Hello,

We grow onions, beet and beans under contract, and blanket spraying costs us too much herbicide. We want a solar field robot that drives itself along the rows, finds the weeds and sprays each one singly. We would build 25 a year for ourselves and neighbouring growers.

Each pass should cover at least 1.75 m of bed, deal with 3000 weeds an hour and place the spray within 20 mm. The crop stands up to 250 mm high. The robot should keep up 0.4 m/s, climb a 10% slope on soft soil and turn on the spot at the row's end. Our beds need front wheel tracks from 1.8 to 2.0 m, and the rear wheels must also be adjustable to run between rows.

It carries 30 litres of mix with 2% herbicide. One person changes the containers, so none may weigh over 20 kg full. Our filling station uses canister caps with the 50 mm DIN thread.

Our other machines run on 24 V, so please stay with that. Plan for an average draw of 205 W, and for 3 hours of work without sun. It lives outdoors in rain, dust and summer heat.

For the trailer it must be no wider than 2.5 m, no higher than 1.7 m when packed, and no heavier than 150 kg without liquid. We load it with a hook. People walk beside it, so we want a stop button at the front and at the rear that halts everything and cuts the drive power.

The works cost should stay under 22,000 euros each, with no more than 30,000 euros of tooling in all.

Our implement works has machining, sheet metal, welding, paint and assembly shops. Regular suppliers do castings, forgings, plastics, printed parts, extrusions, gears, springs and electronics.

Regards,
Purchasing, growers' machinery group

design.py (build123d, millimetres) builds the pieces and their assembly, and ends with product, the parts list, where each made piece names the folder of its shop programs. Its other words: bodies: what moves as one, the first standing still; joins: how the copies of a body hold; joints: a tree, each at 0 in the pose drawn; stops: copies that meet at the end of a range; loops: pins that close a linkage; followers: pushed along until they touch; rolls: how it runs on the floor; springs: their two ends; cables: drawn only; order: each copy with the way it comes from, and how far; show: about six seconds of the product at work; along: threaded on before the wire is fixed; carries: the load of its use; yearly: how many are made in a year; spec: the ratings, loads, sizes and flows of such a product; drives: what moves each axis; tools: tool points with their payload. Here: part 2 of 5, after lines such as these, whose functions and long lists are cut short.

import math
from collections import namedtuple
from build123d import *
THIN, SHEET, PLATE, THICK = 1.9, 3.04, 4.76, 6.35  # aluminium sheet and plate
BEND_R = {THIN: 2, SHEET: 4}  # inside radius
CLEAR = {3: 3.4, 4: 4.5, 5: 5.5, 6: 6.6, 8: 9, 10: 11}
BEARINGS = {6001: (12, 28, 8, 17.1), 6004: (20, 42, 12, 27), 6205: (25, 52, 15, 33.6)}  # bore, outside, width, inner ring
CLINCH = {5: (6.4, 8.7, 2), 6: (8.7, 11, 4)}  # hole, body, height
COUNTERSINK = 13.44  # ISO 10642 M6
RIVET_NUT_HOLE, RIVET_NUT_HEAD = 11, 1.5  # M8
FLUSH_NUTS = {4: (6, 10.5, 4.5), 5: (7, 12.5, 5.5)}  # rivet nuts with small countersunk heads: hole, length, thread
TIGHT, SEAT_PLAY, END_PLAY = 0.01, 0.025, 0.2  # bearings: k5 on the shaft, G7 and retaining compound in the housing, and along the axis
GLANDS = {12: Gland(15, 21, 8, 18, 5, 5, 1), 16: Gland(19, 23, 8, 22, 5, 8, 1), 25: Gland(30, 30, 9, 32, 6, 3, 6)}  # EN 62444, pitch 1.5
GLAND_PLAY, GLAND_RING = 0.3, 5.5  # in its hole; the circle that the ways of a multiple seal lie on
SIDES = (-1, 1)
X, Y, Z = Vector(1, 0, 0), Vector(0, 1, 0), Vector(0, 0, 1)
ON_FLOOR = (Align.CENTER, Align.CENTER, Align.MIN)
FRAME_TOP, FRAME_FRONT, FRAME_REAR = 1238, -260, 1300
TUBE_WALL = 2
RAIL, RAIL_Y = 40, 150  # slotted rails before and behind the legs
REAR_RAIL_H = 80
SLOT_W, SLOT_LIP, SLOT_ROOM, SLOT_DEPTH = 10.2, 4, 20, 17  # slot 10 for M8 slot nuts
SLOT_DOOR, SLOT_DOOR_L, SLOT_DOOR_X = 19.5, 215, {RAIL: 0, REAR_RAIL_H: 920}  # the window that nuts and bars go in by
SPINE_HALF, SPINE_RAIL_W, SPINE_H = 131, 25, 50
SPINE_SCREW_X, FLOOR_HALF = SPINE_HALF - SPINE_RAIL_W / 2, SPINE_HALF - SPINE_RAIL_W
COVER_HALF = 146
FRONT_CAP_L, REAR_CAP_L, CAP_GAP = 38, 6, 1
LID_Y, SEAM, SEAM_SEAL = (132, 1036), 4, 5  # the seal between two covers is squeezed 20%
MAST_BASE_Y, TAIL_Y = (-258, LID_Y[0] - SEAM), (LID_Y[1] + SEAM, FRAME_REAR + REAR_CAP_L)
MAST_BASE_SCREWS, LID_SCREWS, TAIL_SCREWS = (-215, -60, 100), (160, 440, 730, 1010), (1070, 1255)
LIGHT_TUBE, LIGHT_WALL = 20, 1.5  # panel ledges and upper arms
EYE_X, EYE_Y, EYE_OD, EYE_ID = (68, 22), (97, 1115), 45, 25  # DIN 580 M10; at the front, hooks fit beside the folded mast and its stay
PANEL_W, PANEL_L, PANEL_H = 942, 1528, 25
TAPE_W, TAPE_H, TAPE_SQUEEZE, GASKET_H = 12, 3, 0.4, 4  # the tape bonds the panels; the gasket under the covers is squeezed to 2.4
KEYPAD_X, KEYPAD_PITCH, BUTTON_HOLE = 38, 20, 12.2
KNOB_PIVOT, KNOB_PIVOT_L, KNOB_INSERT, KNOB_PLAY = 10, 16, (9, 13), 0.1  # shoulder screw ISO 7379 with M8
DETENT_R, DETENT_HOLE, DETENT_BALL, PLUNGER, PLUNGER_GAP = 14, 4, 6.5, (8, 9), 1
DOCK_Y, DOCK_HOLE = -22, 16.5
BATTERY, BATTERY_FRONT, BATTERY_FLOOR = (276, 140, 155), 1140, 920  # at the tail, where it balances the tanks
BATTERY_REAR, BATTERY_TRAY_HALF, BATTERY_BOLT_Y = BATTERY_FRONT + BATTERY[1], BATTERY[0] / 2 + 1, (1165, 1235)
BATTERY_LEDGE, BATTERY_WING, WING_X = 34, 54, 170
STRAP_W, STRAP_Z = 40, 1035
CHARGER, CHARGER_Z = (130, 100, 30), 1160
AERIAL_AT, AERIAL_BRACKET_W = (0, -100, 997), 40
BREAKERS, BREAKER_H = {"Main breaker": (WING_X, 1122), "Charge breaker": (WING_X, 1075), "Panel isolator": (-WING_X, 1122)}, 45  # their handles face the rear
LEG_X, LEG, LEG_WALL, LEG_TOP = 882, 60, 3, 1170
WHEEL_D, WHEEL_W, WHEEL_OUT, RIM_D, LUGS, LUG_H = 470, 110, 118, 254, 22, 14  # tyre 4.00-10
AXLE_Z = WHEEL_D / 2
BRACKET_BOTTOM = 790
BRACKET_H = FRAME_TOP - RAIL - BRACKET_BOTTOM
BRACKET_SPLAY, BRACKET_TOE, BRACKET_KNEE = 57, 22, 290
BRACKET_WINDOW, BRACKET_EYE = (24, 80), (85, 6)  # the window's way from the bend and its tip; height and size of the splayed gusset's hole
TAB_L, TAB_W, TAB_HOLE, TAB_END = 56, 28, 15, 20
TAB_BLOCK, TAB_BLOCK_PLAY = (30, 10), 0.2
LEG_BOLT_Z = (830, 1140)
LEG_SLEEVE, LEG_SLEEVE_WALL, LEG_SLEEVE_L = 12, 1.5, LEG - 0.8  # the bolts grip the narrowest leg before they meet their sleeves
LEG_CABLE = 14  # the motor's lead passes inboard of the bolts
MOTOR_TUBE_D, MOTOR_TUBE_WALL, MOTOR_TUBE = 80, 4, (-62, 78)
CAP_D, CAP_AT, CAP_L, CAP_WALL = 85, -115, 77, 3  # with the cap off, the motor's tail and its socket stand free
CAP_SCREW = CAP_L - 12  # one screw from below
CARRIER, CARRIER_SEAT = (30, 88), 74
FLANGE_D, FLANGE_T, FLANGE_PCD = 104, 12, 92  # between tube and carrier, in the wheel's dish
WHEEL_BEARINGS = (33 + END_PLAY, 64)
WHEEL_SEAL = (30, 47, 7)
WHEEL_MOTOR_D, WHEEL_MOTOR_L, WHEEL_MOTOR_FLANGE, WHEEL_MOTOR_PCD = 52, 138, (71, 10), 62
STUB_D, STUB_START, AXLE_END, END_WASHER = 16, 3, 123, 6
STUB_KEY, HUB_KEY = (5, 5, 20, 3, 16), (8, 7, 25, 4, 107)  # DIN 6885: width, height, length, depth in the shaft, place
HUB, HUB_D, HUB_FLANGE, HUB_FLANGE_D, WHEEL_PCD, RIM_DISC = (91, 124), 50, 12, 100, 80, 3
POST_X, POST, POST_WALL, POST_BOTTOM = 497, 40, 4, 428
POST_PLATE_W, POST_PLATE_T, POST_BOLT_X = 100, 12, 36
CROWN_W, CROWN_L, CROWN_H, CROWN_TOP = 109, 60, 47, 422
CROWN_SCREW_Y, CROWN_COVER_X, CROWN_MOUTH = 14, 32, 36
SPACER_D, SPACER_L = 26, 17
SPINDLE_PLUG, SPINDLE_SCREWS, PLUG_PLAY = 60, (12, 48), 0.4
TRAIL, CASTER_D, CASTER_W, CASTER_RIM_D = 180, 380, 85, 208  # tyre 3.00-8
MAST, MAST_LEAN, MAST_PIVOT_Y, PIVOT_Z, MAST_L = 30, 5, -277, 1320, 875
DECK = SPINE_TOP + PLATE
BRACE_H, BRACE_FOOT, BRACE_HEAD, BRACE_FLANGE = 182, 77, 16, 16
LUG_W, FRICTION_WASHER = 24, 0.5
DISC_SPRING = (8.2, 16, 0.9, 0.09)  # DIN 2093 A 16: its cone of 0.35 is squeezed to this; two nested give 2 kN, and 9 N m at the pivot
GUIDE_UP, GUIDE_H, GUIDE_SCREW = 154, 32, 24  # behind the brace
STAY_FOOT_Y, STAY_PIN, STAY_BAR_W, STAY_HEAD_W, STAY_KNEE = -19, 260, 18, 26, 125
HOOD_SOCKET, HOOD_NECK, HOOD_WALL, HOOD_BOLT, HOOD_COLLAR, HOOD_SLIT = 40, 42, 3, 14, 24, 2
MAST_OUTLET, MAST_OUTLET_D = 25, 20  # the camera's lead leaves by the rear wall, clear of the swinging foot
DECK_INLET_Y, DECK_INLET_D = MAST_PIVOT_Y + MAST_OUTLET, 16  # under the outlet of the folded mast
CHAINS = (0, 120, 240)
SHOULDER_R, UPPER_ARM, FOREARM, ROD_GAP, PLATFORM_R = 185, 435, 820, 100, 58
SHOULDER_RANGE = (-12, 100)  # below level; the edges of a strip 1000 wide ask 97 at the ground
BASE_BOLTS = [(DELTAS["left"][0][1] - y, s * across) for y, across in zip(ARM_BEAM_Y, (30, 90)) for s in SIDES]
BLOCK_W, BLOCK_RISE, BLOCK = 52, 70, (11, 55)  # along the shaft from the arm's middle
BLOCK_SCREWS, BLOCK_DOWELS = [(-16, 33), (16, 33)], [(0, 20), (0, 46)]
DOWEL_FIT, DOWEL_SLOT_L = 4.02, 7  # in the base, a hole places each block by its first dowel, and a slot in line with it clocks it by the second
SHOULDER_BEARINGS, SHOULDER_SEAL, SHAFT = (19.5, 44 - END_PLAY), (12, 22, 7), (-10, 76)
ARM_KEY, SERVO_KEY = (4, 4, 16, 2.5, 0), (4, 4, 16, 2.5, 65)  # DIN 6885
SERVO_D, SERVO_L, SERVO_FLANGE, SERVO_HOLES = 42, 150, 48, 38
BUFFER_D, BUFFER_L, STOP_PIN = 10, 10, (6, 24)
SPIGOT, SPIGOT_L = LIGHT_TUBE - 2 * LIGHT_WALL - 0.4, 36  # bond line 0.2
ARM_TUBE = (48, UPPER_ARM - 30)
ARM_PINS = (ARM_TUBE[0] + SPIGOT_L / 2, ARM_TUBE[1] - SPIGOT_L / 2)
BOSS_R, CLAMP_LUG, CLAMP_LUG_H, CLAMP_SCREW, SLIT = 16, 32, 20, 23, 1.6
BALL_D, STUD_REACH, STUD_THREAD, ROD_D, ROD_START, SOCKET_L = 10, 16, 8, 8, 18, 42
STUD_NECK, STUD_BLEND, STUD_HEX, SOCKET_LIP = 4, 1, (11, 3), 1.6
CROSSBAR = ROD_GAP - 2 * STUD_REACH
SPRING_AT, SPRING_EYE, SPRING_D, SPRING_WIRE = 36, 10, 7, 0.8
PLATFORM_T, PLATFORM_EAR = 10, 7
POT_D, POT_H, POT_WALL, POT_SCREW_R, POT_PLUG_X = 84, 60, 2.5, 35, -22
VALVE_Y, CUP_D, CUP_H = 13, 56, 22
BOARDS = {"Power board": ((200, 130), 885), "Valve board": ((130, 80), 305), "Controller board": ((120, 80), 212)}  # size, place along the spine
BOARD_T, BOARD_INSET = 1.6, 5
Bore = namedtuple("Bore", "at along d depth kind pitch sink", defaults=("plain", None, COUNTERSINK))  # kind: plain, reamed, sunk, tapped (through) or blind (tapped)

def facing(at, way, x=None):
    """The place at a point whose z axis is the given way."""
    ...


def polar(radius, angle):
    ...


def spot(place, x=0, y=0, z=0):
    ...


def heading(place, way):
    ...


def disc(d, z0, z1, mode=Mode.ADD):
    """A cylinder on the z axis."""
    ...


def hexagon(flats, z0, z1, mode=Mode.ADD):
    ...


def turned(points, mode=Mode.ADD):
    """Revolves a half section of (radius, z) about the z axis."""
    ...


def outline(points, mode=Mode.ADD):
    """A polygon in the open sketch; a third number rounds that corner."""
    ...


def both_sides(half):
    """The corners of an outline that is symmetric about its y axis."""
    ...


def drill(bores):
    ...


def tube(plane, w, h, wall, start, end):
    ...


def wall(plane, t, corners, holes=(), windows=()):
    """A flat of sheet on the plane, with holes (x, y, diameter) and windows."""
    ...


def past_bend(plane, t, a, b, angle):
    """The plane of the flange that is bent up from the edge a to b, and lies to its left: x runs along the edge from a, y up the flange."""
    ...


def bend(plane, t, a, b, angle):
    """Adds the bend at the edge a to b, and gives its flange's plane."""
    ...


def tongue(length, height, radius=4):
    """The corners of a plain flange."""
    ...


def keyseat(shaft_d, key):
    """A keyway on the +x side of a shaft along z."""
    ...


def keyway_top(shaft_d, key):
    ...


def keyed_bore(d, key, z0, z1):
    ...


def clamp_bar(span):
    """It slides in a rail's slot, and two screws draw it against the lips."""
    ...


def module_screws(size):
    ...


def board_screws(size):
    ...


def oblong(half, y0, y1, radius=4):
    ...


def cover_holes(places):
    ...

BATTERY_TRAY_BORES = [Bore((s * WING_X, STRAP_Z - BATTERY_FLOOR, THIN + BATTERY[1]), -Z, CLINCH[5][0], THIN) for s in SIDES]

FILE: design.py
def make_battery_tray():
    """A front wall, and two sides with tabs for the spine, ledges that the battery slides out on, and wings for the isolators. Origin: on its front, level with the ledges."""
    r = BEND_R[THIN]
    half, top, deep = BATTERY_TRAY_HALF - r, FRAME_TOP - RIVET_NUT_HEAD - BATTERY_FLOOR - THIN - r, BATTERY[1] - 2 * r - THIN
    wing, tab = FRAME_TOP - REAR_RAIL_H - BATTERY_FLOOR - 8, FRAME_REAR - RAIL - BATTERY_FRONT - 8  # both end short of the rear rail
    bolts = [(y - BATTERY_FRONT - r, half - SPINE_SCREW_X) for y in BATTERY_BOLT_Y]
    with BuildPart() as tray:
        slot = oblong(STRAP_W / 2 + 1, BATTERY[2] - 2, BATTERY[2] + THIN + 0.3, 1)
        wall(Plane.XY, THIN, oblong(half, r + 4, top - 4, 0), [(v, CHARGER_Z - BATTERY_FLOOR, CLEAR[4]) for _, v in module_screws(CHARGER)], [slot, oblong(half - 45, 35, BATTERY[2] - 35, 20)])
        for s in SIDES:
            start, end = (r + 4, top - 4)[::-s]
            side, along = bend(Plane.XY, THIN, (s * half, start), (s * half, end), 90), lambda y: s * (start - y)
            corners = [(r + 4, 0), (r, 4), (r, deep - 4), (r + 4, deep), (wing, deep), (wing, tab, 4), (top, tab), (top, 4), (top - 4, 0)]
            window = [(y, h, 15) for y, h in ((BATTERY[2] + 10, 18), (BATTERY[2] + 10, tab - 22), (top - 25, tab - 22), (top - 25, 18))]
            wall(side, THIN, [(along(y), *rest) for y, *rest in corners], windows=[[(along(y), *rest) for y, *rest in window]])
            for y, reach, hole, way in ((top, tab, CLEAR[8], s), (r, deep - 4, 12, -s)):  # the key reaches the tab's bolts through the ledge
                a, b = (4, reach)[::way]
                wall(bend(side, THIN, (along(y), a), (along(y), b), 90), THIN, tongue(reach - 4, BATTERY_LEDGE), [(abs(h - a), v, hole) for h, v in bolts])
            a, b = (r + 4, wing)[::-s]
            switches = [(abs(z - BATTERY_FLOOR - a), WING_X - BATTERY_TRAY_HALF - THIN - r, DOCK_HOLE) for x, z in BREAKERS.values() if x * s < 0]
            wall(bend(side, THIN, (along(a), deep), (along(b), deep), -90), THIN, tongue(abs(b - a), BATTERY_WING, 10), switches)
        drill(BATTERY_TRAY_BORES)
    return tray.part


def make_battery_strap():
    """A bar across the battery's back; its tongue lies on the top and goes into the tray's front wall. Origin: between its screws."""
    arm, reach, top = STRAP_W / 2, WING_X + 15, BATTERY_FLOOR + BATTERY[2] - STRAP_Z - BEND_R[THIN]
    with BuildPart() as strap:
        wall(Plane.XY, THIN, both_sides([(reach, -arm, 8), (reach, arm, 8), (arm, arm, 6), (arm, top)]), [(s * WING_X, 0, CLEAR[5]) for s in SIDES])
        wall(bend(Plane.XY, THIN, (-arm, top), (arm, top), 90), THIN, tongue(STRAP_W, BATTERY[1] + 8, 6))
    return strap.part


def make_aerial_bracket():
    """It hangs from the front track rail. Origin: on that rail's rear face, level with the aerial's seat."""
    half, foot, reach = AERIAL_BRACKET_W / 2, SHEET + BEND_R[SHEET], AERIAL_AT[1] + RAIL_Y - RAIL / 2
    with BuildPart() as bracket:
        wall(Plane.XY, SHEET, oblong(half, foot, FRAME_TOP - 10 - AERIAL_AT[2], 0))
        wall(bend(Plane.XY, SHEET, (half, foot), (-half, foot), 90), SHEET, tongue(2 * half, reach - foot + 14, 10), [(half, reach - foot, BUTTON_HOLE)])
    return bracket.part


# ================================================================ driven legs
BRACKET_WEB = LEG / 2 - SHEET - BEND_R[SHEET]


def bracket_flange(side, angle):
    """A flange of a leg bracket: its edge on the web, its reach, the edge of its tab, and the tab's hole, which lies under the rail's slot."""
    top = BRACKET_H - SHEET - BEND_R[SHEET]
    edge = [(side * BRACKET_WEB, SHEET + BEND_R[SHEET] + 2), (side * BRACKET_WEB, top - 2)][::-side]
    sin, cos = math.sin(math.radians(angle)), math.cos(math.radians(angle))
    hole = (RAIL_Y - LEG / 2 - (SHEET + BEND_R[SHEET]) * (1 - cos) + (BEND_R[SHEET] + TAB_HOLE) * cos) / sin
    reach, along = round(hole + TAB_END), lambda y: -side * (y - edge[0][1])
    tab_edge = [(along(top), reach - TAB_L), (along(top), reach)][::side]
    return edge, reach, along, tab_edge, (abs(hole - tab_edge[0][1]), TAB_HOLE)


def leg_bracket(splayed):
    """The web lies on the leg; two gussets with V windows rise to the rail, the inboard one splayed. Origin: the middle of its lower end."""
    low, top = SHEET + BEND_R[SHEET], BRACKET_H - SHEET - BEND_R[SHEET]
    with BuildPart() as bracket:
        lip = BRACKET_WEB - 3
        wall(Plane.XY, SHEET, both_sides([(lip, low), (BRACKET_WEB, low + 2), (BRACKET_WEB, top - 2)]), [(0, z - BRACKET_BOTTOM, CLEAR[8]) for z in LEG_BOLT_Z])
        wall(bend(Plane.XY, SHEET, (lip, low), (-lip, low), 90), SHEET, tongue(2 * lip, BRACKET_TOE - 2))
        for side in SIDES:
            angle = BRACKET_SPLAY if side == splayed else 90
            edge, reach, along, tab_edge, hole = bracket_flange(side, angle)
            gusset = [(low + 2, 0), (low + 2, BRACKET_TOE, 4), (BRACKET_KNEE, reach, 40), (top, reach), (top, reach - TAB_L), (top - 2, reach - TAB_L - 2), (top - 2, 0)]
            margin, tip = BRACKET_WINDOW
            window = [(tip, margin, 3), (top - 35, reach - 55, 12), (top - 35, margin, 12)]
            eye = [(along(BRACKET_EYE[0]), margin + 8, BRACKET_EYE[1])] * (side == splayed)
            flange = bend(Plane.XY, SHEET, *edge, angle)
            wall(flange, SHEET, [(along(y), *rest) for y, *rest in gusset], eye, [[(along(y), *rest) for y, *rest in window]])
            wall(bend(flange, SHEET, *tab_edge, -90), SHEET, tongue(TAB_L, TAB_W), [(*hole, CLEAR[8])])
    return bracket.part


def tab_seat(side, angle):
    """The place under a tab's hole, in the bracket: y runs away from the bend, z up into the tab."""
    edge, _, _, tab_edge, hole = bracket_flange(side, angle)
    return past_bend(past_bend(Plane.XY, SHEET, *edge, angle), SHEET, *tab_edge, -90).location * Pos(*hole)


def make_leg_bracket_a():
    return leg_bracket(-1)


def make_leg_bracket_b():
    return leg_bracket(1)


TAB_BLOCK_Y = TAB_BLOCK[0] / 2 + TAB_BLOCK_PLAY - TAB_HOLE - BEND_R[SHEET]
TAB_BLOCK_BORES = [Bore((0, 0, TAB_BLOCK[1] / 2), -Z, CLEAR[8], TAB_BLOCK[1])]


def make_tab_block():
    """Its round edge lies in the tab's bend, so that the gusset pulls on the block and not on the tab. Origin: the middle of its hole"""
    with BuildPart() as block:
        with BuildSketch(Plane.YZ.offset(TAB_END - TAB_L)), Locations((TAB_BLOCK_Y, 0)):
            RectangleRounded(*TAB_BLOCK, BEND_R[SHEET])
        extrude(amount=TAB_L)
        drill(TAB_BLOCK_BORES)
    return block.part


def make_leg_sleeve():
    return make_ring(LEG_SLEEVE - 2 * LEG_SLEEVE_WALL, LEG_SLEEVE, LEG_SLEEVE_L)


LEG_CLAMP_SPAN = (tab_seat(1, BRACKET_SPLAY).position - tab_seat(-1, 90).position).length


def make_leg_clamp_bar():
    return clamp_bar(LEG_CLAMP_SPAN)


LEG_SPAN = (27, LEG_TOP - AXLE_Z)
LEG_BORES = [Bore((0, s * LEG / 2, z - AXLE_Z), -s * Y, LEG_SLEEVE + 0.2, LEG_WALL) for z in LEG_BOLT_Z for s in SIDES]


def make_leg():
    """Origin: on the axle."""
    with BuildPart() as leg:
        tube(Plane.XY, LEG, LEG, LEG_WALL, *LEG_SPAN)
        Cylinder(MOTOR_TUBE_D / 2, 2 * LEG, rotation=(0, 90, 0), mode=Mode.SUBTRACT)  # saddle
        drill(LEG_BORES)
    return leg.part


CARRIER_SCREWS, CARRIER_DOWEL = [polar(FLANGE_PCD / 2, a) for a in range(30, 360, 60)], polar(FLANGE_PCD / 2, 0)
FLANGE_BACK, MOTOR_TUBE_BORE = MOTOR_TUBE[1] - FLANGE_T, MOTOR_TUBE_D - 2 * MOTOR_TUBE_WALL
MOTOR_TUBE_BORES = [
    *[Bore((*p, MOTOR_TUBE[1]), -Z, 6, FLANGE_T, "tapped") for p in CARRIER_SCREWS],
    Bore((*CARRIER_DOWEL, MOTOR_TUBE[1]), -Z, 4, FLANGE_T, "reamed"),
    Bore((MOTOR_TUBE_D / 2, 0, -LEG_CABLE), -X, 24, MOTOR_TUBE_WALL + 3),
    Bore((-MOTOR_TUBE_D / 2, 0, 0), X, 5, MOTOR_TUBE_WALL + 1),  # drain
    Bore((-MOTOR_TUBE_D / 2, 0, CAP_AT + CAP_SCREW), X, 4, MOTOR_TUBE_WALL + 1, "tapped"),
]
MOTOR_TUBE_OUTSIDE = [(MOTOR_TUBE_D / 2 - 1, MOTOR_TUBE[0]), (MOTOR_TUBE_D / 2, MOTOR_TUBE[0] + 1), (MOTOR_TUBE_D / 2, FLANGE_BACK - 2), (MOTOR_TUBE_D / 2 + 2, FLANGE_BACK),
                      (FLANGE_D / 2 - 1, FLANGE_BACK), (FLANGE_D / 2, FLANGE_BACK + 1), (FLANGE_D / 2, MOTOR_TUBE[1])]
MOTOR_TUBE_INSIDE = [(CARRIER_SEAT / 2 + 0.5, MOTOR_TUBE[1]), (CARRIER_SEAT / 2, MOTOR_TUBE[1] - 0.5), (CARRIER_SEAT / 2, CARRIER[0] - WHEEL_MOTOR_FLANGE[1] - 1),
                     (MOTOR_TUBE_BORE / 2, CARRIER[0] - WHEEL_MOTOR_FLANGE[1] - 2), (MOTOR_TUBE_BORE / 2, MOTOR_TUBE[0] + 0.5), (MOTOR_TUBE_BORE / 2 + 0.5, MOTOR_TUBE[0])]


def make_motor_tube():
    with BuildPart() as housing:
        turned([*MOTOR_TUBE_OUTSIDE, *MOTOR_TUBE_INSIDE])
        drill(MOTOR_TUBE_BORES)
    return housing.part


CAP_OUTSIDE = [(CAP_D / 2 - 2, 0), (CAP_D / 2, 2), (CAP_D / 2, CAP_L - 0.5), (CAP_D / 2 - 0.5, CAP_L)]
CAP_SEAT, CAP_SHOULDER = MOTOR_TUBE_D / 2 + 0.25, MOTOR_TUBE[0] - CAP_AT  # 0.5 of play on the tube
CAP_INSIDE = [(CAP_SEAT + 0.5, CAP_L), (CAP_SEAT, CAP_L - 1.5), (CAP_SEAT, CAP_SHOULDER), (CAP_D / 2 - CAP_WALL, CAP_SHOULDER), (CAP_D / 2 - CAP_WALL, CAP_WALL)]
CAP_BORES = [Bore((-CAP_D / 2, 0, CAP_SCREW), X, CLEAR[4], CAP_WALL)]


def make_motor_cap():
    with BuildPart() as cap:
        turned([(0, 0), *CAP_OUTSIDE, *CAP_INSIDE, (0, CAP_WALL)])
        drill(CAP_BORES)
    return cap.part


CARRIER_SPIGOT, CARRIER_PILOT, CARRIER_BORE = CARRIER_SEAT / 2 - 0.25, CARRIER_SEAT / 2 - 0.04, BEARINGS[6205][1] + SEAT_PLAY  # it fits only inside the flange, away from the leg's weld
CARRIER_OUTSIDE = [(CARRIER_SPIGOT - 1, CARRIER[0]), (CARRIER_SPIGOT, CARRIER[0] + 1), (CARRIER_SPIGOT, FLANGE_BACK), (CARRIER_PILOT, FLANGE_BACK + 1), (CARRIER_PILOT, MOTOR_TUBE[1]),
                   (FLANGE_D / 2, MOTOR_TUBE[1]), (FLANGE_D / 2, CARRIER[1] - 0.5), (FLANGE_D / 2 - 0.5, CARRIER[1])]
CARRIER_SHOULDER = WHEEL_BEARINGS[1] + BEARINGS[6205][2]
CARRIER_INSIDE = [(WHEEL_SEAL[1] / 2 + 0.5, CARRIER[1]), (WHEEL_SEAL[1] / 2, CARRIER[1] - 1), (WHEEL_SEAL[1] / 2, CARRIER_SHOULDER), (CARRIER_BORE / 2, CARRIER_SHOULDER), (CARRIER_BORE / 2, CARRIER[0] + 0.5), (CARRIER_BORE / 2 + 0.5, CARRIER[0])]
WHEEL_MOTOR_SCREWS = [polar(WHEEL_MOTOR_PCD / 2, a) for a in range(0, 360, 60)]
CARRIER_BORES = [
    *[Bore((*p, z), way, CLEAR[5], (CARRIER[1] - CARRIER[0]) / 2) for z, way in zip(CARRIER, (Z, -Z)) for p in WHEEL_MOTOR_SCREWS],
    *[Bore((*p, CARRIER[1]), -Z, CLEAR[6], CARRIER[1] - MOTOR_TUBE[1]) for p in CARRIER_SCREWS],
    Bore((*CARRIER_DOWEL, CARRIER[1]), -Z, 4.1, CARRIER[1] - MOTOR_TUBE[1]),
]


def make_bearing_carrier():
    with BuildPart() as carrier:
        turned([*CARRIER_OUTSIDE, *CARRIER_INSIDE])  # bearing seat 52 G7
        drill(CARRIER_BORES)
    return carrier.part


AXLE_D = BEARINGS[6205][0] + TIGHT
AXLE_COLLAR = (WHEEL_BEARINGS[0] + BEARINGS[6205][2], WHEEL_BEARINGS[1])
AXLE_OUTSIDE = [(STUB_D / 2 - 1, STUB_START), (STUB_D / 2, STUB_START + 1), (STUB_D / 2, WHEEL_BEARINGS[0] - 1), (AXLE_D / 2 - 1, WHEEL_BEARINGS[0] - 1), (AXLE_D / 2, WHEEL_BEARINGS[0]), (AXLE_D / 2, AXLE_COLLAR[0]),
                (AXLE_D / 2 + 3, AXLE_COLLAR[0]), (AXLE_D / 2 + 3, AXLE_COLLAR[1]), (AXLE_D / 2, AXLE_COLLAR[1]), (AXLE_D / 2, AXLE_END - 1), (AXLE_D / 2 - 1, AXLE_END)]
AXLE_BORES = [Bore((0, 0, AXLE_END), -Z, 10, 21, "blind")]


def make_drive_axle():
    with BuildPart() as axle:
        turned([(0, STUB_START), *AXLE_OUTSIDE, (0, AXLE_END)])  # bearing seats 25 k5
        keyseat(STUB_D, STUB_KEY)
        keyseat(AXLE_D, HUB_KEY)
        drill(AXLE_BORES)
    return axle.part


HUB_BORE = AXLE_D + 0.03
HUB_OUTSIDE = [(HUB_D / 2 - 1, HUB[0]), (HUB_D / 2, HUB[0] + 1), (HUB_D / 2, WHEEL_OUT - HUB_FLANGE), (HUB_FLANGE_D / 2 - 1, WHEEL_OUT - HUB_FLANGE), (HUB_FLANGE_D / 2, WHEEL_OUT - HUB_FLANGE + 1),
               (HUB_FLANGE_D / 2, WHEEL_OUT - 1), (HUB_FLANGE_D / 2 - 1, WHEEL_OUT), (HUB_D / 2, WHEEL_OUT), (HUB_D / 2, HUB[1] - 1), (HUB_D / 2 - 1, HUB[1])]
HUB_INSIDE = [(HUB_BORE / 2 + 0.5, HUB[1]), (HUB_BORE / 2, HUB[1] - 0.5), (HUB_BORE / 2, HUB[0] + 0.5), (HUB_BORE / 2 + 0.5, HUB[0])]
WHEEL_BOLTS = [polar(WHEEL_PCD / 2, a) for a in range(45, 360, 90)]
HUB_BORES = [Bore((*p, WHEEL_OUT), -Z, 10, HUB_FLANGE, "tapped") for p in WHEEL_BOLTS]  # rim: 4 x M10 on PCD 80, pilot 50


def make_wheel_hub():
    with BuildPart() as hub:
        turned([*HUB_OUTSIDE, *HUB_INSIDE])
        keyed_bore(AXLE_D, HUB_KEY, *HUB)
        drill(HUB_BORES)
    return hub.part


# ================================================================ casters
POST_L = FRAME_TOP - POST_BOTTOM
POST_BORES = [Bore((0, POST / 2, z), -Y, CLEAR[8], POST_WALL) for z in SPINDLE_SCREWS]


def make_caster_post():
    with BuildPart() as post:
        tube(Plane.XY, POST, POST, POST_WALL, 0, POST_L)
        drill(POST_BORES)
    return post.part


POST_BOLTS = [(s * POST_BOLT_X, t * RAIL / 2) for s in SIDES for t in SIDES]
POST_PLATE_BORES = [Bore((*p, 0), Z, CLEAR[8], POST_PLATE_T) for p in POST_BOLTS]


def make_caster_plate():
    with BuildPart() as plate:
        Box(POST_PLATE_W, REAR_RAIL_H, POST_PLATE_T, align=ON_FLOOR)
        drill(POST_PLATE_BORES)
    return plate.part


def make_caster_clamp_bar():
    return clamp_bar(2 * POST_BOLT_X)


PIVOT_D, PIVOT_SEAT, PIVOT_BEARING = BEARINGS[6004][0], BEARINGS[6004][1] + SEAT_PLAY, BEARINGS[6004][2]
PIVOT_STACK = 2 * PIVOT_BEARING + SPACER_L
SPINDLE_D, PIVOT_DEPTH = PIVOT_D + TIGHT, PIVOT_STACK + END_PLAY
SPINDLE_NECK, PLUG_HALF = POST_BOTTOM - CROWN_TOP + END_PLAY, (POST - PLUG_PLAY) / 2 - POST_WALL
SPINDLE_OUTSIDE = [(SPINDLE_D / 2 - 1, 0.5 - PIVOT_STACK), (SPINDLE_D / 2, 1.5 - PIVOT_STACK), (SPINDLE_D / 2, 0), (SPACER_D / 2, 0), (SPACER_D / 2, SPINDLE_NECK - 2), (POST / 2, SPINDLE_NECK - 2), (POST / 2, SPINDLE_NECK + SPINDLE_PLUG - 3), (PLUG_HALF - 1, SPINDLE_NECK + SPINDLE_PLUG)]
SPINDLE_BORES = [Bore((0, 0, 0.5 - PIVOT_STACK), Z, 8, 17, "blind"), *[Bore((0, PLUG_HALF, SPINDLE_NECK + z), -Y, 8, 18, "blind") for z in SPINDLE_SCREWS]]


def make_caster_spindle():
    """The post stands on its collar, and two screws draw its square plug against the post's rear wall. Origin: the shoulder that stands on the upper bearing."""
    with BuildPart() as spindle:
        turned([(0, SPINDLE_OUTSIDE[0][1]), *SPINDLE_OUTSIDE, (0, SPINDLE_OUTSIDE[-1][1])])  # bearing seat 20 k5
        with BuildSketch(Plane.XY.offset(SPINDLE_NECK)):
            Circle(POST)
            Rectangle(2 * PLUG_HALF, 2 * PLUG_HALF, mode=Mode.SUBTRACT)
        extrude(amount=SPINDLE_PLUG, mode=Mode.SUBTRACT)
        drill(SPINDLE_BORES)
    return spindle.part


CROWN_OUTLINE = oblong(CROWN_W / 2, -CROWN_L / 2, CROWN_L / 2, 3)
CROWN_BORES = [*[Bore((s * CROWN_COVER_X, 0, 0), -Z, 5, 12, "blind") for s in SIDES], *[Bore((s * CROWN_W / 2, t * CROWN_SCREW_Y, -CROWN_H / 2), -s * X, 8, 17, "blind") for s in SIDES for t in SIDES]]


def make_fork_crown():
    with BuildPart() as crown:
        with BuildSketch():
            outline(CROWN_OUTLINE)
        extrude(amount=-CROWN_H)
        turned([(0, 0), (PIVOT_SEAT / 2 + 0.5, 0), (PIVOT_SEAT / 2, -0.5), (PIVOT_SEAT / 2, -PIVOT_DEPTH), (CROWN_MOUTH / 2, -PIVOT_DEPTH), (CROWN_MOUTH / 2, -CROWN_H), (0, -CROWN_H)], Mode.SUBTRACT)  # bearing seat 42 G7
        drill(CROWN_BORES)
    return crown.part


def make_crown_cover():
    with BuildPart() as cover:
        wall(Plane.XY, SHEET, CROWN_OUTLINE, [(0, 0, SPACER_D + 4), *[(s * CROWN_COVER_X, 0, CLEAR[5]) for s in SIDES]])
    return cover.part


def make_fork_cheek():
    """x runs to the rear, y up. Origin: the swivel's axis, level with the crown's top."""
    drop, front = CASTER_D / 2 - CROWN_TOP, -CROWN_L / 2
    with BuildPart() as cheek:
        corners = [(front, SHEET, 8), (front, -CROWN_H, 8), (32, -CROWN_H, 40), (110, drop + 50, 90), (TRAIL + 8, drop - 30, 16), (TRAIL + 32, drop + 3, 16), (142, drop + 72, 60), (66, SHEET, 60)]
        wall(Plane.XY, THICK, corners, [(TRAIL, drop, CLEAR[10]), *[(s * CROWN_SCREW_Y, -CROWN_H / 2, CLEAR[8]) for s in SIDES]])
    return cheek.part


CASTER_AXLE_L, CASTER_AXLE_R = CROWN_W - 0.2, PIVOT_D / 2 - 0.02  # the cheeks clamp spacers and inner rings
CASTER_AXLE_OUTSIDE = [(CASTER_AXLE_R - 1, 0), (CASTER_AXLE_R, 1), (CASTER_AXLE_R, CASTER_AXLE_L - 1), (CASTER_AXLE_R - 1, CASTER_AXLE_L)]
CASTER_AXLE_BORES = [Bore((0, 0, 0), Z, 10, 18, "blind"), Bore((0, 0, CASTER_AXLE_L), -Z, 10, 18, "blind")]


def make_caster_axle():
    with BuildPart() as axle:
        turned([(0, 0), *CASTER_AXLE_OUTSIDE, (0, CASTER_AXLE_L)])
        drill(CASTER_AXLE_BORES)
    return axle.part


SPACER_OUTSIDE = [(SPACER_D / 2 - 0.5, 0), (SPACER_D / 2, 0.5), (SPACER_D / 2, SPACER_L - 0.5), (SPACER_D / 2 - 0.5, SPACER_L)]
SPACER_BORE = PIVOT_D + 0.5


def make_bearing_spacer():
    with BuildPart() as spacer:
        turned([*SPACER_OUTSIDE, (SPACER_BORE / 2, SPACER_L), (SPACER_BORE / 2, 0)])
    return spacer.part


# ================================================================ mast
MAST_AXIS = Pos(0, MAST_PIVOT_Y, PIVOT_Z) * Rot(MAST_LEAN, 0, 0)
STAY_X = MAST / 2 + 5
BRACE_TOE = (DECK - PIVOT_Z + (MAST / 2 + SHEET) * math.sin(math.radians(MAST_LEAN))) / math.cos(math.radians(MAST_LEAN))
STAY_LINE = spot(MAST_AXIS, z=STAY_PIN) - (0, STAY_FOOT_Y, PIVOT_Z)
MAST_BORES = [*[Bore((-MAST / 2, 0, z), X, d, MAST) for z, d in ((0, 8.2), (STAY_PIN, 8.1), (MAST_L - HOOD_SOCKET + HOOD_BOLT, CLEAR[5]))],
              Bore((0, MAST / 2, MAST_OUTLET), -Y, MAST_OUTLET_D, TUBE_WALL)]


def make_mast():
    with BuildPart() as mast:
        tube(Plane.XY, MAST, MAST, TUBE_WALL, -MAST / 2, MAST_L)
        drill(MAST_BORES)
    return mast.part


def make_mast_base():
    front = FRAME_FRONT - FRONT_CAP_L
    with BuildPart() as base:
        corners = both_sides([(SPINE_HALF, front, 6), (SPINE_HALF, MAST_BASE_Y[0], 4), (COVER_HALF, MAST_BASE_Y[0], 4), (COVER_HALF, MAST_BASE_Y[1], 4)])
        wall(Plane.XY, PLATE, corners, [*cover_holes(MAST_BASE_SCREWS), (0, DECK_INLET_Y, DECK_INLET_D), *[(s * EYE_X[0], EYE_Y[0], CLEAR[10]) for s in SIDES]])
    return base.part


def make_mast_brace():
    """The A that the raised mast leans on."""
    length = math.hypot(BRACE_FOOT - BRACE_HEAD, BRACE_H)
    with BuildPart() as brace:
        wall(Plane.XY, SHEET, both_sides([(BRACE_FOOT, 0), (BRACE_HEAD, BRACE_H)]), windows=[both_sides([(BRACE_FOOT - 15, 7, 4), (BRACE_HEAD + 12, 108, 4)])])
        for s in SIDES:
            edge = [(s * BRACE_FOOT, 0), (s * BRACE_HEAD, BRACE_H)][::-s]
            # the notch lets the pivot bolt and its key pass
            corners = [(0, 0), (0, BRACE_FLANGE, 3), (12, BRACE_FLANGE, 3), (18, 2, 5), (35, 2, 5), (41, BRACE_FLANGE, 3), (length, BRACE_FLANGE, 3), (length, 0)]
            wall(bend(Plane.XY, SHEET, *edge, 90), SHEET, [(x if s < 0 else length - x, *rest) for x, *rest in corners])
    return brace.part


def make_mast_lug():
    with BuildPart() as lug:
        wall(Plane.XY, PLATE, both_sides([(LUG_W / 2, DECK - PIVOT_Z), (LUG_W / 2, LUG_W / 2, 10)]), [(0, 0, 8.3)])
    return lug.part


GUIDE_BORES = [Bore((0, GUIDE_SCREW, PLATE), -Z, 5, PLATE, "tapped")]


def make_mast_guide():
    """One on each side of the raised mast; their nylon-tipped screws clamp it near its rear wall. It is welded on its outer side only"""
    with BuildPart() as guide:
        wall(Plane.XY, PLATE, both_sides([(LUG_W / 2, 0), (LUG_W / 2, GUIDE_H, 8)]))
        drill(GUIDE_BORES)
    return guide.part


def make_mast_stay():
    with BuildPart() as stay:
        corners = both_sides([(STAY_BAR_W / 2, -12, 7), (STAY_BAR_W / 2, STAY_KNEE - 5, 3), (STAY_HEAD_W / 2, STAY_KNEE, 3), (STAY_HEAD_W / 2, STAY_LINE.length + 12, 9)])
        wall(Plane.XY, PLATE, corners, [(0, 0, 8.3), (0, STAY_LINE.length, 8.3)])
    return stay.part


# ================================================================ delta arms
def on_chains(points):
    return [spot(Rot(0, 0, chain), SHOULDER_R + u, t, THICK) for chain in CHAINS for u, t in points]


BASE_BORES = [*[Bore(p, -Z, CLEAR[6], THICK, "sunk") for p in on_chains(BLOCK_SCREWS)], *[Bore(p, -Z, DOWEL_FIT, THICK, "reamed") for p in on_chains(BLOCK_DOWELS[:1])]]
BASE_SLOTS = [Pos(p.X, p.Y) * Rot(0, 0, chain + 90) for p, chain in zip(on_chains(BLOCK_DOWELS[1:]), CHAINS)]


def make_delta_base():
    with BuildPart() as base:
        corners = [(332, -48, 15), (332, 48, 15), (-120, 200, 25), (-175, 150, 25), (-115, -200, 25), (-50, -232, 25)]
        wall(Plane.XY, THICK, corners, [(*p, CLEAR[8]) for p in BASE_BOLTS], [[(170, -20, 25), (-62, 118, 20), (-50, -150, 20)]])
        drill(BASE_BORES)
        with BuildSketch(), Locations(*BASE_SLOTS):
            SlotOverall(DOWEL_SLOT_L, DOWEL_FIT)
        extrude(amount=THICK, mode=Mode.SUBTRACT)
    return base.part


BLOCK_OUTLINE = oblong(BLOCK_W / 2, -BLOCK_W / 2, BLOCK_RISE, 3)
BLOCK_BORE = BEARINGS[6001][1] + SEAT_PLAY
# one sleeved pin ends both ways: the hub's arm meets it going up, the hub's lug going down
BUFFER_AT = spot(Rot(0, sum(SHOULDER_RANGE) / 2 - 90, 0), (LIGHT_TUBE + BUFFER_D) / 2 / math.cos(math.radians(SHOULDER_RANGE[1] - SHOULDER_RANGE[0]) / 2), BLOCK[0])
SERVO_SCREWS = [(s * SERVO_HOLES / 2, t * SERVO_HOLES / 2) for s in SIDES for t in SIDES]
BLOCK_SERVO_BORES = [Bore((u, BLOCK[1], z), -Y, 4, 12, "blind") for u, z in SERVO_SCREWS]
BLOCK_ARM_BORES = [Bore(BUFFER_AT, Y, STOP_PIN[0] + 0.03, STOP_PIN[1] - BUFFER_L + 2, "reamed")]
BLOCK_TOP_BORES = [*[Bore((*p, BLOCK_RISE), -Z, 6, 16, "blind") for p in BLOCK_SCREWS], *[Bore((*p, BLOCK_RISE), -Z, 4, 10, "reamed") for p in BLOCK_DOWELS]]
ALONG_SHAFT = facing((0, 0, 0), Y, X)


def make_shoulder_block():
    """x runs outward, y along the shaft. Origin: the shoulder, in the arm's middle plane."""
    seat = BLOCK_BORE / 2
    with BuildPart() as block:
        with BuildSketch(Plane.XZ.offset(-BLOCK[1])):
            outline(BLOCK_OUTLINE)
        extrude(amount=BLOCK[1] - BLOCK[0])
        with BuildSketch():  # seal seat 22 H8, bearing seat 28 G7
            outline([(0, BLOCK[0]), (SHOULDER_SEAL[1] / 2 + 0.5, BLOCK[0]), (SHOULDER_SEAL[1] / 2, BLOCK[0] + 0.5), (SHOULDER_SEAL[1] / 2, SHOULDER_BEARINGS[0]), (seat, SHOULDER_BEARINGS[0]), (seat, BLOCK[1] - 0.5), (seat + 0.5, BLOCK[1]), (0, BLOCK[1])])
        revolve(axis=Axis.Y, mode=Mode.SUBTRACT)
        drill([*BLOCK_SERVO_BORES, *BLOCK_ARM_BORES, *BLOCK_TOP_BORES])
    return block.part


SHAFT_D = BEARINGS[6001][0] + TIGHT
SHAFT_COLLAR = (SHOULDER_BEARINGS[0] + BEARINGS[6001][2], SHOULDER_BEARINGS[1])
SHAFT_OUTSIDE = [(SHAFT_D / 2 - 0.5, SHAFT[0]), (SHAFT_D / 2, SHAFT[0] + 1), (SHAFT_D / 2, SHAFT_COLLAR[0]), (SHAFT_D / 2 + 1.5, SHAFT_COLLAR[0]), (SHAFT_D / 2 + 1.5, SHAFT_COLLAR[1]), (SHAFT_D / 2, SHAFT_COLLAR[1]), (SHAFT_D / 2, SHAFT[1] - 1), (SHAFT_D / 2 - 0.5, SHAFT[1])]


def make_shoulder_shaft():
    with BuildPart() as shaft:
        turned([(0, SHAFT[0]), *SHAFT_OUTSIDE, (0, SHAFT[1])])  # bearing seats 12 k5
        keyseat(SHAFT_D, ARM_KEY)
        keyseat(SHAFT_D, SERVO_KEY)
    return shaft.part


def lengthwise(half):
    """The corners of an outline that is symmetric about its x axis."""
    return [*half, *[(x, -y, *rest) for x, y, *rest in half[::-1]]]

ARM_HUB_OUTLINE = lengthwise([(ARM_TUBE[0] + SPIGOT_L, SPIGOT / 2, 2), (ARM_TUBE[0] - 1.5, SPIGOT / 2, 7), (ARM_TUBE[0] - 6, LIGHT_TUBE / 2, 2), (17, LIGHT_TUBE / 2, 7), (8, BOSS_R, 12), (-8, BOSS_R, 12), (-15, CLAMP_LUG_H / 2, 7), (-CLAMP_LUG, CLAMP_LUG_H / 2, 3)])
ARM_HUB_BORE = SHAFT_D + 0.02
ARM_HUB_BORES = [Bore((-CLAMP_SCREW, 0, -CLAMP_LUG_H / 2), Z, CLEAR[5], CLAMP_LUG_H / 2), Bore((-CLAMP_SCREW, 0, CLAMP_LUG_H / 2), -Z, 5, CLAMP_LUG_H / 2, "tapped"), Bore((ARM_PINS[0], -SPIGOT / 2, 0), Y, 4, SPIGOT)]


def make_arm_hub():
    with BuildPart() as hub:
        with BuildSketch(Plane.XZ):
            outline(ARM_HUB_OUTLINE)
            Circle(ARM_HUB_BORE / 2, mode=Mode.SUBTRACT)
            Rectangle(keyway_top(SHAFT_D, ARM_KEY), ARM_KEY[0], align=(Align.MIN, Align.CENTER), mode=Mode.SUBTRACT)
            Rectangle(CLAMP_LUG, SLIT, align=(Align.MAX, Align.CENTER), mode=Mode.SUBTRACT)
        extrude(amount=SPIGOT / 2, both=True)
        drill(ARM_HUB_BORES)
    return hub.part


ARM_TUBE_BORES = [Bore((ARM_PINS[0], -LIGHT_TUBE / 2, 0), Y, 4, LIGHT_TUBE), Bore((ARM_PINS[1], 0, LIGHT_TUBE / 2), -Z, 4, LIGHT_TUBE)]


def make_upper_arm():
    with BuildPart() as arm:
        tube(Plane.YZ, LIGHT_TUBE, LIGHT_TUBE, LIGHT_WALL, *ARM_TUBE)
        drill(ARM_TUBE_BORES)
    return arm.part


TEE_NECK = ARM_TUBE[1] - UPPER_ARM
TEE_OUTLINE = lengthwise([(PLATFORM_EAR, CROSSBAR / 2, 2), (-PLATFORM_EAR, CROSSBAR / 2, 2), (-PLATFORM_EAR, 17, 7), (TEE_NECK + 7, 14, 3), (TEE_NECK + 3, SPIGOT / 2, 7), (TEE_NECK - SPIGOT_L, SPIGOT / 2, 2)])
TEE_BORES = [*[Bore((0, s * CROSSBAR / 2, 0), -s * Y, 5, STUD_THREAD + 2, "blind") for s in SIDES], Bore((ARM_PINS[1] - UPPER_ARM, 0, SPIGOT / 2), -Z, 4, SPIGOT)]


def make_elbow_tee():
    """Origin: midway between its two balls."""
    with BuildPart() as tee:
        with BuildSketch():
            outline(TEE_OUTLINE)
        extrude(amount=SPIGOT / 2, both=True)
        drill(TEE_BORES)
    return tee.part


PLATFORM_OUTLINE = [(*tuple(spot(Rot(0, 0, chain), x, y))[:2], r) for chain in CHAINS
                    for x, y, r in ((PLATFORM_R + PLATFORM_EAR, -CROSSBAR / 2, 2), (PLATFORM_R + PLATFORM_EAR, CROSSBAR / 2, 2), (CROSSBAR / 2 / math.sqrt(3), CROSSBAR / 2, 20))]
POT_SCREWS = [polar(POT_SCREW_R, chain) for chain in CHAINS]
PLATFORM_STUD_BORES = [Bore(spot(Rot(0, 0, chain), PLATFORM_R, s * CROSSBAR / 2), heading(Rot(0, 0, chain), -s * Y), 5, STUD_THREAD + 2, "blind") for chain in CHAINS for s in SIDES]
PLATFORM_FACE_BORES = [*[Bore((0, s * VALVE_Y, PLATFORM_T / 2), -Z, 6, PLATFORM_T, "tapped") for s in SIDES], *[Bore((*p, PLATFORM_T / 2), -Z, 4, PLATFORM_T) for p in POT_SCREWS]]
PLATFORM_WINDOWS, PLATFORM_WINDOW_D = [polar(PLATFORM_R - 5, chain) for chain in CHAINS], 18


def make_tool_platform():
    with BuildPart() as platform:
        with BuildSketch():
            outline(PLATFORM_OUTLINE)
            with Locations(*PLATFORM_WINDOWS):
                Circle(PLATFORM_WINDOW_D / 2, mode=Mode.SUBTRACT)
        extrude(amount=PLATFORM_T / 2, both=True)
        drill([*PLATFORM_STUD_BORES, *PLATFORM_FACE_BORES])
    return platform.part


BLEND_ANGLE = math.degrees(math.asin((STUD_NECK / 2 + STUD_BLEND) / (BALL_D / 2 + STUD_BLEND)))  # from the neck's axis to where the ball begins
BLEND_CENTRE = polar(BALL_D / 2 + STUD_BLEND, BLEND_ANGLE - 90)
STUD_TAPER = [(STUD_NECK / 2, -8), (3.5, STUD_HEX[1] + 2 - STUD_REACH), (3.5, STUD_HEX[1] - STUD_REACH)]
STUD_SHANK = [(2.5, -STUD_REACH), (2.5, 0.6 - STUD_REACH - STUD_THREAD), (1.9, -STUD_REACH - STUD_THREAD)]
STUD_RELIEF = (3.9, 2)  # diameter, width


def make_ball_stud():
    """Origin: the ball's centre; its M5 thread points to -z."""
    with BuildPart() as stud:
        with BuildSketch(Plane.XZ):
            with BuildLine():
                ball = ThreePointArc((0, BALL_D / 2), (BALL_D / 2, 0), polar(BALL_D / 2, BLEND_ANGLE - 90))
                blend = TangentArc(ball @ 1, (STUD_NECK / 2, BLEND_CENTRE[1]), tangent=ball % 1)
                Polyline(blend @ 1, *STUD_TAPER, *STUD_SHANK, (0, STUD_SHANK[-1][1]), ball @ 0)
            make_face()
            with Locations((STUD_RELIEF[0] / 2, -STUD_REACH)):
                Rectangle(2, STUD_RELIEF[1], align=(Align.MIN, Align.MAX), mode=Mode.SUBTRACT)
        revolve(axis=Axis.Z)
        hexagon(STUD_HEX[0], -STUD_REACH, STUD_HEX[1] - STUD_REACH)
    return stud.part


def make_ball_socket():
    """It goes over the ball from -y, and the spring in its eye keeps it there without play; the rod is bonded in along +z."""
    with BuildPart() as socket:
        Sphere(8)
        split(bisect_by=Plane((0, SOCKET_LIP, 0), z_dir=Y), keep=Keep.BOTTOM)
        turned([(0, 5.5), (3, 5.5), (3.3, 11), (5.5, ROD_START - 1), (5.5, SOCKET_L), (ROD_D / 2 + 0.1, SOCKET_L), (ROD_D / 2 + 0.1, ROD_START), (0, ROD_START)])
        Sphere(BALL_D / 2 + 0.1, mode=Mode.SUBTRACT)
        with Locations(facing((0, SPRING_EYE - 3, SPRING_AT), X)):
            disc(6, -1.5, 1.5)
            disc(2.4, -1.5, 1.5, Mode.SUBTRACT)
    return socket.part


def make_valve_pot():
    with BuildPart() as pot:
        turned([(0, POT_H), (POT_D / 2, POT_H, 7), (POT_D / 2, 0), (POT_D / 2 - POT_WALL, 0), (POT_D / 2 - POT_WALL, POT_H - POT_WALL, 7 - POT_WALL), (0, POT_H - POT_WALL)])
        with Locations(*POT_SCREWS):
            disc(10, 0, 16)
        drill([*[Bore((*p, 0), Z, 2.8, 13) for p in POT_SCREWS], *[Bore((*p, POT_H), -Z, BUTTON_HOLE, POT_WALL) for p in ((0, -VALVE_Y), (0, VALVE_Y), (POT_PLUG_X, 0))]])
    return pot.part


CUP_WALL = 1.5


def make_spray_cup():
    with BuildPart() as cup:
        throat = CUP_D / 2 - 3
        turned([(throat - CUP_WALL, 0), (POT_SCREW_R + 6, 0), (POT_SCREW_R + 6, -CUP_WALL), (throat, -CUP_WALL, 2), (CUP_D / 2, -CUP_H), (CUP_D / 2 - CUP_WALL, -CUP_H)])
        drill([Bore((*p, 0), -Z, 4, CUP_WALL) for p in POT_SCREWS])
    return cup.part


def circuit_board(name):
    size, _ = BOARDS[name]
    with BuildPart() as board:
        wall(Plane.XY, BOARD_T, oblong(size[0] / 2, -size[1] / 2, size[1] / 2, 0), [(*p, 3.2) for p in board_screws(size)])
    return board.part


def make_power_board():
    return circuit_board("Power board")


def make_valve_board():
    return circuit_board("Valve board")


def make_controller_board():
    return circuit_board("Controller board")


# ================================================================ bought: standard parts
HEADS = {  # diameter or across flats, height, key
    "ISO4762": {3: (5.5, 3, 2.5), 4: (7, 4, 3), 5: (8.5, 5, 4), 6: (10, 6, 5), 8: (13, 8, 6)},
    "ISO7380": {4: (7.6, 2.2, 2.5), 5: (9.5, 2.75, 3), 6: (10.5, 3.3, 4), 8: (14, 4.4, 5), 10: (17.5, 5.5, 6)},
    "ISO10642": {6: (COUNTERSINK, 3.72, 4)},
    "ISO4017": {10: (16, 6.4, 0)},
    "TAPPING": {2.9: (5.5, 2.4, 0), 3.5: (6.6, 2.9, 0)},
}
NUTS = {4: (7, 3.2, 5), 5: (8, 4.7, 6.2), 8: (13, 6.8, 9.2)}  # across flats, height of the hexagon and in all


def make_screw(standard, d, length):
    across, high, key = HEADS[standard][d]
    r, tip = across / 2, [(0, -length), (d / 2 - 0.4, -length), (d / 2, 0.4 - length)]
    with BuildPart() as screw:
        if standard == "ISO4762":
            turned([*tip, (d / 2, 0), (r, 0), (r, 0.9 * high), (0.9 * r, high), (0, high)])
        elif standard == "ISO7380":
            turned([*tip, (d / 2, 0), (r, 0), (r, 0.15 * high), (0.8 * r, 0.6 * high), (0.42 * r, high), (0, high)])
        elif standard == "ISO10642":
            turned([*tip, (d / 2, -high), (r, 0), (0, 0)])
            high = 0
        elif standard == "ISO4017":
            turned([*tip, (d / 2, 0), (0, 0)])
            hexagon(across, 0, high)
        else:
            turned([(0, -length), (0.3, -length), (d / 2, 0.8 * d - length), (d / 2, 0), (r, 0), (r, 0.6 * high), (0.66 * r, high), (0, high)])
            with Locations(Pos(0, 0, high), Pos(0, 0, high) * Rot(0, 0, 90)):
                Box(d, 0.7, high, mode=Mode.SUBTRACT)
        if key:
            hexagon(key, high - 0.4 * d, high, Mode.SUBTRACT)
    return screw.part


def make_nut(d):
    flats, high, overall = NUTS[d]
    with BuildPart() as nut:
        hexagon(flats, 0, high)
        disc(0.9 * flats, 0, overall)
        disc(d, 0, overall, Mode.SUBTRACT)
    return nut.part


def make_panel_nut(d):
    with BuildPart() as nut:
        hexagon(d + 3 if d < 20 else d + 5, 0, 3.5)
        disc(d, 0, 3.5, Mode.SUBTRACT)
    return nut.part


def make_ring(bore, outside, width, edge=0):
    with BuildPart() as ring:
        disc(outside, 0, width)
        if bore:
            disc(bore, 0, width, Mode.SUBTRACT)
        if edge:
            chamfer(ring.edges().filter_by(GeomType.CIRCLE), edge)
    return ring.part


def make_inner_ring(size):
    bore, _, width, race = BEARINGS[size]
    return make_ring(bore, race, width, 0.5)


def make_outer_ring(size):
    _, outside, width, race = BEARINGS[size]
    return make_ring(race + 0.1, outside, width, 0.5)


def make_shaft_seal(shaft, outside, width):
    with BuildPart() as seal:
        turned([(outside / 2, 0), (outside / 2, width), (shaft / 2 + 0.6, width), (shaft / 2, 2.5), (shaft / 2, 1.5), (shaft / 2 + 1.8, 1), (shaft / 2 + 2, width - 1.5), (outside / 2 - 1.5, width - 1.5), (outside / 2 - 1.5, 0)])
    return seal.part


def make_key(key):
    with BuildPart() as part:
        with BuildSketch():
            SlotOverall(key[2], key[0])
        extrude(amount=key[1])
    return part.part


def make_slot_nut():
    """Its neck lies between the slot's lips, below z = 0."""
    with BuildPart() as nut:
        disc(SLOT_DOOR - 0.3, 0, 5.5)
        Box(16, SLOT_ROOM, 20, mode=Mode.INTERSECT)
        Box(16, SLOT_W - 0.2, 6)
        disc(8, -3, 5.5, Mode.SUBTRACT)
    return nut.part


def make_rivet_nut():
    with BuildPart() as nut:
        turned([(4.5, RIVET_NUT_HEAD), (8, RIVET_NUT_HEAD), (8, 0), (RIVET_NUT_HOLE / 2 - 0.02, 0), (RIVET_NUT_HOLE / 2 - 0.02, -16.5), (4, -16.5), (4, -8.5), (4.5, -8.5)])
    return nut.part


def make_flush_rivet_nut(d):
    hole, length, _ = FLUSH_NUTS[d]
    with BuildPart() as nut:
        turned([(d / 2, 0), (hole / 2 + 0.48, 0), (hole / 2 - 0.02, -0.5), (hole / 2 - 0.02, -length), (d / 2, -length)])
    return nut.part


def make_clinch_nut(d):
    hole, body, high = CLINCH[d]
    with BuildPart() as nut:
        turned([(d / 2, -0.9), (hole / 2, -0.9), (hole / 2, 0), (body / 2, 0), (body / 2, high), (d / 2, high)])
    return nut.part


def make_insert():
    with BuildPart() as insert:
        disc(KNOB_INSERT[0], -KNOB_INSERT[1], 0)
        disc(8, -KNOB_INSERT[1], 0, Mode.SUBTRACT)
    return insert.part


def make_shoulder_screw():
    """Origin: the shoulder's end."""
    with BuildPart() as screw:
        turned([(0, -KNOB_INSERT[1]), (4, -KNOB_INSERT[1]), (4, 0), (KNOB_PIVOT / 2, 0), (KNOB_PIVOT / 2, KNOB_PIVOT_L), (8, KNOB_PIVOT_L), (8, KNOB_PIVOT_L + 7, 1), (0, KNOB_PIVOT_L + 7)])
        hexagon(5, KNOB_PIVOT_L + 3, KNOB_PIVOT_L + 7, Mode.SUBTRACT)
    return screw.part


def make_plunger_body():
    with BuildPart() as body:
        disc(PLUNGER[0], 0, PLUNGER[1])
        disc(DETENT_BALL + 0.1, 0, PLUNGER[1] - 1, Mode.SUBTRACT)
    return body.part


def make_plunger_ball():
    with BuildPart() as ball:
        Sphere(DETENT_BALL / 2)
    return ball.part


def make_guide_screw():
    """Origin: the face of its nylon tip."""
    with BuildPart() as screw:
        turned([(0, 0), (1, 0), (1.2, 0.2), (1.2, 1.2), (2.5, 1.2), (2.5, 8), (0, 8)])
        hexagon(2.5, 5, 8, Mode.SUBTRACT)
    return screw.part


def make_disc_spring():
    bore, outside, t, cone = DISC_SPRING
    with BuildPart() as spring:
        turned([(outside / 2, 0), (outside / 2, t), (bore / 2, t + cone), (bore / 2, cone)])
    return spring.part


def gland_ways(d):
    ways = GLANDS[d].ways
    return [polar(GLAND_RING * (ways > 1), 195 + 360 * k / ways) for k in range(ways)]


def make_gland(d):
    size = GLANDS[d]
    with BuildPart() as gland:
        turned([(0, -size.thread), (d / 2, -size.thread), (d / 2, 0), (size.flats / 2 - 0.3, 0), (size.flats / 2 - 0.3, size.high, 4), (0, size.high)])
        hexagon(size.flats, 1, 5)
        hexagon(size.flats, 7, size.high - 8)
        disc(d - 4, -size.thread, 5, Mode.SUBTRACT)
        with Locations(*gland_ways(d)):
            disc(size.cable, 0, size.high, Mode.SUBTRACT)
    return gland.part


def make_gland_nut(d):
    with BuildPart() as nut:
        hexagon(GLANDS[d].nut_flats, 0, GLANDS[d].nut_high)
        disc(d, 0, GLANDS[d].nut_high, Mode.SUBTRACT)
    return nut.part


def make_lifting_eye():
    with BuildPart() as eye:
        with Locations((0, 0, EYE_OD / 2 + 0.5)):
            Torus((EYE_OD + EYE_ID) / 4, (EYE_OD - EYE_ID) / 4, rotation=(0, 90, 0))
        turned([(0, -17), (5, -17), (5, 0), (EYE_ID / 2, 0), (EYE_ID / 2, 4), (8, 8), (0, 8)])
    return eye.part


def make_grommet(hole, bore, t):
    with BuildPart() as grommet:
        lip = hole / 2 + min(2, hole / 16)
        turned([(bore / 2, -2), (lip, -2), (lip, 0), (hole / 2, 0), (hole / 2, t), (lip, t), (lip, t + 2), (bore / 2, t + 2)])
    return grommet.part


def make_tube_plug(w, h, t):
    with BuildPart() as plug:
        Box(w, h, 4, align=ON_FLOOR)
        chamfer(plug.edges().group_by(Axis.Z)[-1], 1.5)
        tube(Plane.XY, w - 2 * t, h - 2 * t, 2, -12, 0)
    return plug.part


def make_buffer(d, high, thread, stud):
    with BuildPart() as buffer:
        turned([(0, -stud), (thread / 2, -stud), (thread / 2, 0), (d / 2, 0), (d / 2, high, 1), (0, high)])
    return buffer.part


def make_foam_strip(thickness, length=PANEL_L):
    with BuildPart() as strip:
        Box(TAPE_W, length, thickness, align=ON_FLOOR)
    return strip.part


def make_ball_lock_pin():
    with BuildPart() as pin:
        turned([(0, -48), (3.2, -48), (3.98, -47), (3.98, 0), (6, 0), (6, 2.5), (5, 4), (5, 10), (11, 13), (11, 17.5, 2), (4, 17.5), (4, 21.5, 1), (0, 21.5)])
    return pin.part


def make_seam_seal():
    """Its stem is squeezed between two covers, the thicker one toward -y, and its lips lie on both."""
    stem = SEAM_SEAL / 2
    with BuildPart() as seal:
        with BuildSketch(Plane.YZ):
            outline([(-stem, 0), (stem, 0), (stem, THIN), (8, THIN), (stem, PLATE + 1.2), (-6, PLATE + 1.2), (-8, PLATE), (-stem, PLATE)])
        extrude(amount=COVER_HALF, both=True)
    return seal.part


def make_cable_tie(corners, radius):
    """Drawn closed round a bundle: half of its outline, so far inside the strap."""
    with BuildPart() as tie:
        for gap, mode in ((radius + 1, Mode.ADD), (radius, Mode.SUBTRACT)):
            with BuildSketch():
                outline(both_sides(corners))
                offset(amount=gap)
            extrude(amount=1.8, both=True, mode=mode)
        with Locations((0, corners[0][1] - radius - 2.5)):
            Box(5, 4, 6)
    return tie.part


def make_cable_saddle():
    """The lead passes along x."""
    with BuildPart() as saddle:
        Box(19, 19, 1.2, align=ON_FLOOR)
        wall(Plane.YZ.offset(-2.5), 5, both_sides([(5.7, 0), (5.7, 19.5, 4)]), windows=[both_sides([(4.3, 1.2), (4.3, 18, 2.6)])])
    return saddle.part


# ================================================================ bought: wheels and drives
RIM_HALF, RIM_FLANGE = 37, 13


def rim_section(bead, half, flange, t):
    """A drop-centre rim, from one flange across to the other and back."""
    outer = [(bead + flange, half + 6), (bead + flange, half), (bead, half), (bead, half - 12), (bead - 7, half - 15), (bead - 7, half - 20), (bead - 15, half - 23)]
    inner = [(r - t, z + (t if k else 0)) for k, (r, z) in enumerate(outer)]
    return [*outer, *[(r, -z) for r, z in outer[::-1]], *[(r, -z) for r, z in inner], *inner[::-1]]


def make_drive_rim():
    with BuildPart() as rim:
        turned(rim_section(RIM_D / 2, RIM_HALF, RIM_FLANGE, 2))
        disc(RIM_D - 32, 0, RIM_DISC)
        turned([(0, 0), (HUB_D / 2 + 1, 0), (HUB_D / 2 + 0.1, 1), (HUB_D / 2 + 0.1, RIM_DISC), (0, RIM_DISC)], Mode.SUBTRACT)
        drill([Bore((*p, 0), Z, CLEAR[10], RIM_DISC) for p in WHEEL_BOLTS])
        with Locations(facing((RIM_D / 2 - 16, 0, 10), (-1, 0, 0.7))):
            disc(8, 0, 28)  # valve
    return rim.part


def make_drive_tyre():
    radius, bead, half = WHEEL_D / 2, RIM_D / 2, WHEEL_W / 2
    crown, lugs = radius - LUG_H, []
    for s in SIDES:
        with BuildPart() as lug:
            with BuildSketch(Plane.XZ):
                outline([(r, s * z) for r, z in ((crown - 31, half - 6), (crown - 28, half), (radius - 15, half), (radius - 5, 38), (radius, 12), (radius, -9), (crown - 5, -9), (crown - 11, half - 21))])
            extrude(amount=WHEEL_W, both=True)
            with BuildSketch(Plane.YZ):
                outline([(y, s * z) for y, z in ((-8, -6), (8, -6), (21, 20), (50, half + 1), (30, half + 1), (2, 21))])
            extrude(amount=WHEEL_D, mode=Mode.INTERSECT)
        lugs += [Rot(0, 0, 360 * (k + (s + 1) / 4) / LUGS) * lug.part for k in range(LUGS)]
    with BuildPart() as tyre:
        outside = [(bead, RIM_HALF), (bead + RIM_FLANGE + 1, RIM_HALF), (bead + RIM_FLANGE + 20, half - 2, 25), (crown - 19, half - 2), (crown - 6, half - 14), (crown, 10)]
        inside = [(bead, RIM_HALF - 8), (bead + RIM_FLANGE + 4, RIM_HALF - 8), (bead + RIM_FLANGE + 23, half - 10), (crown - 34, half - 10), (crown - 13, half - 27)]
        turned([*outside, *[(r, -z, *rest) for r, z, *rest in (*outside[::-1], *inside)], *inside[::-1]])
        add(lugs, clean=False)
    return tyre.part


CASTER_RIM_HALF, CASTER_RIM_FLANGE = 28, 11
TREAD_ROWS, TREAD_BLOCKS, TREAD_BLOCK = (-48, -24, 0, 24, 48), 44, (20, 13, 3)  # angles across the crown; blocks in a row; their size
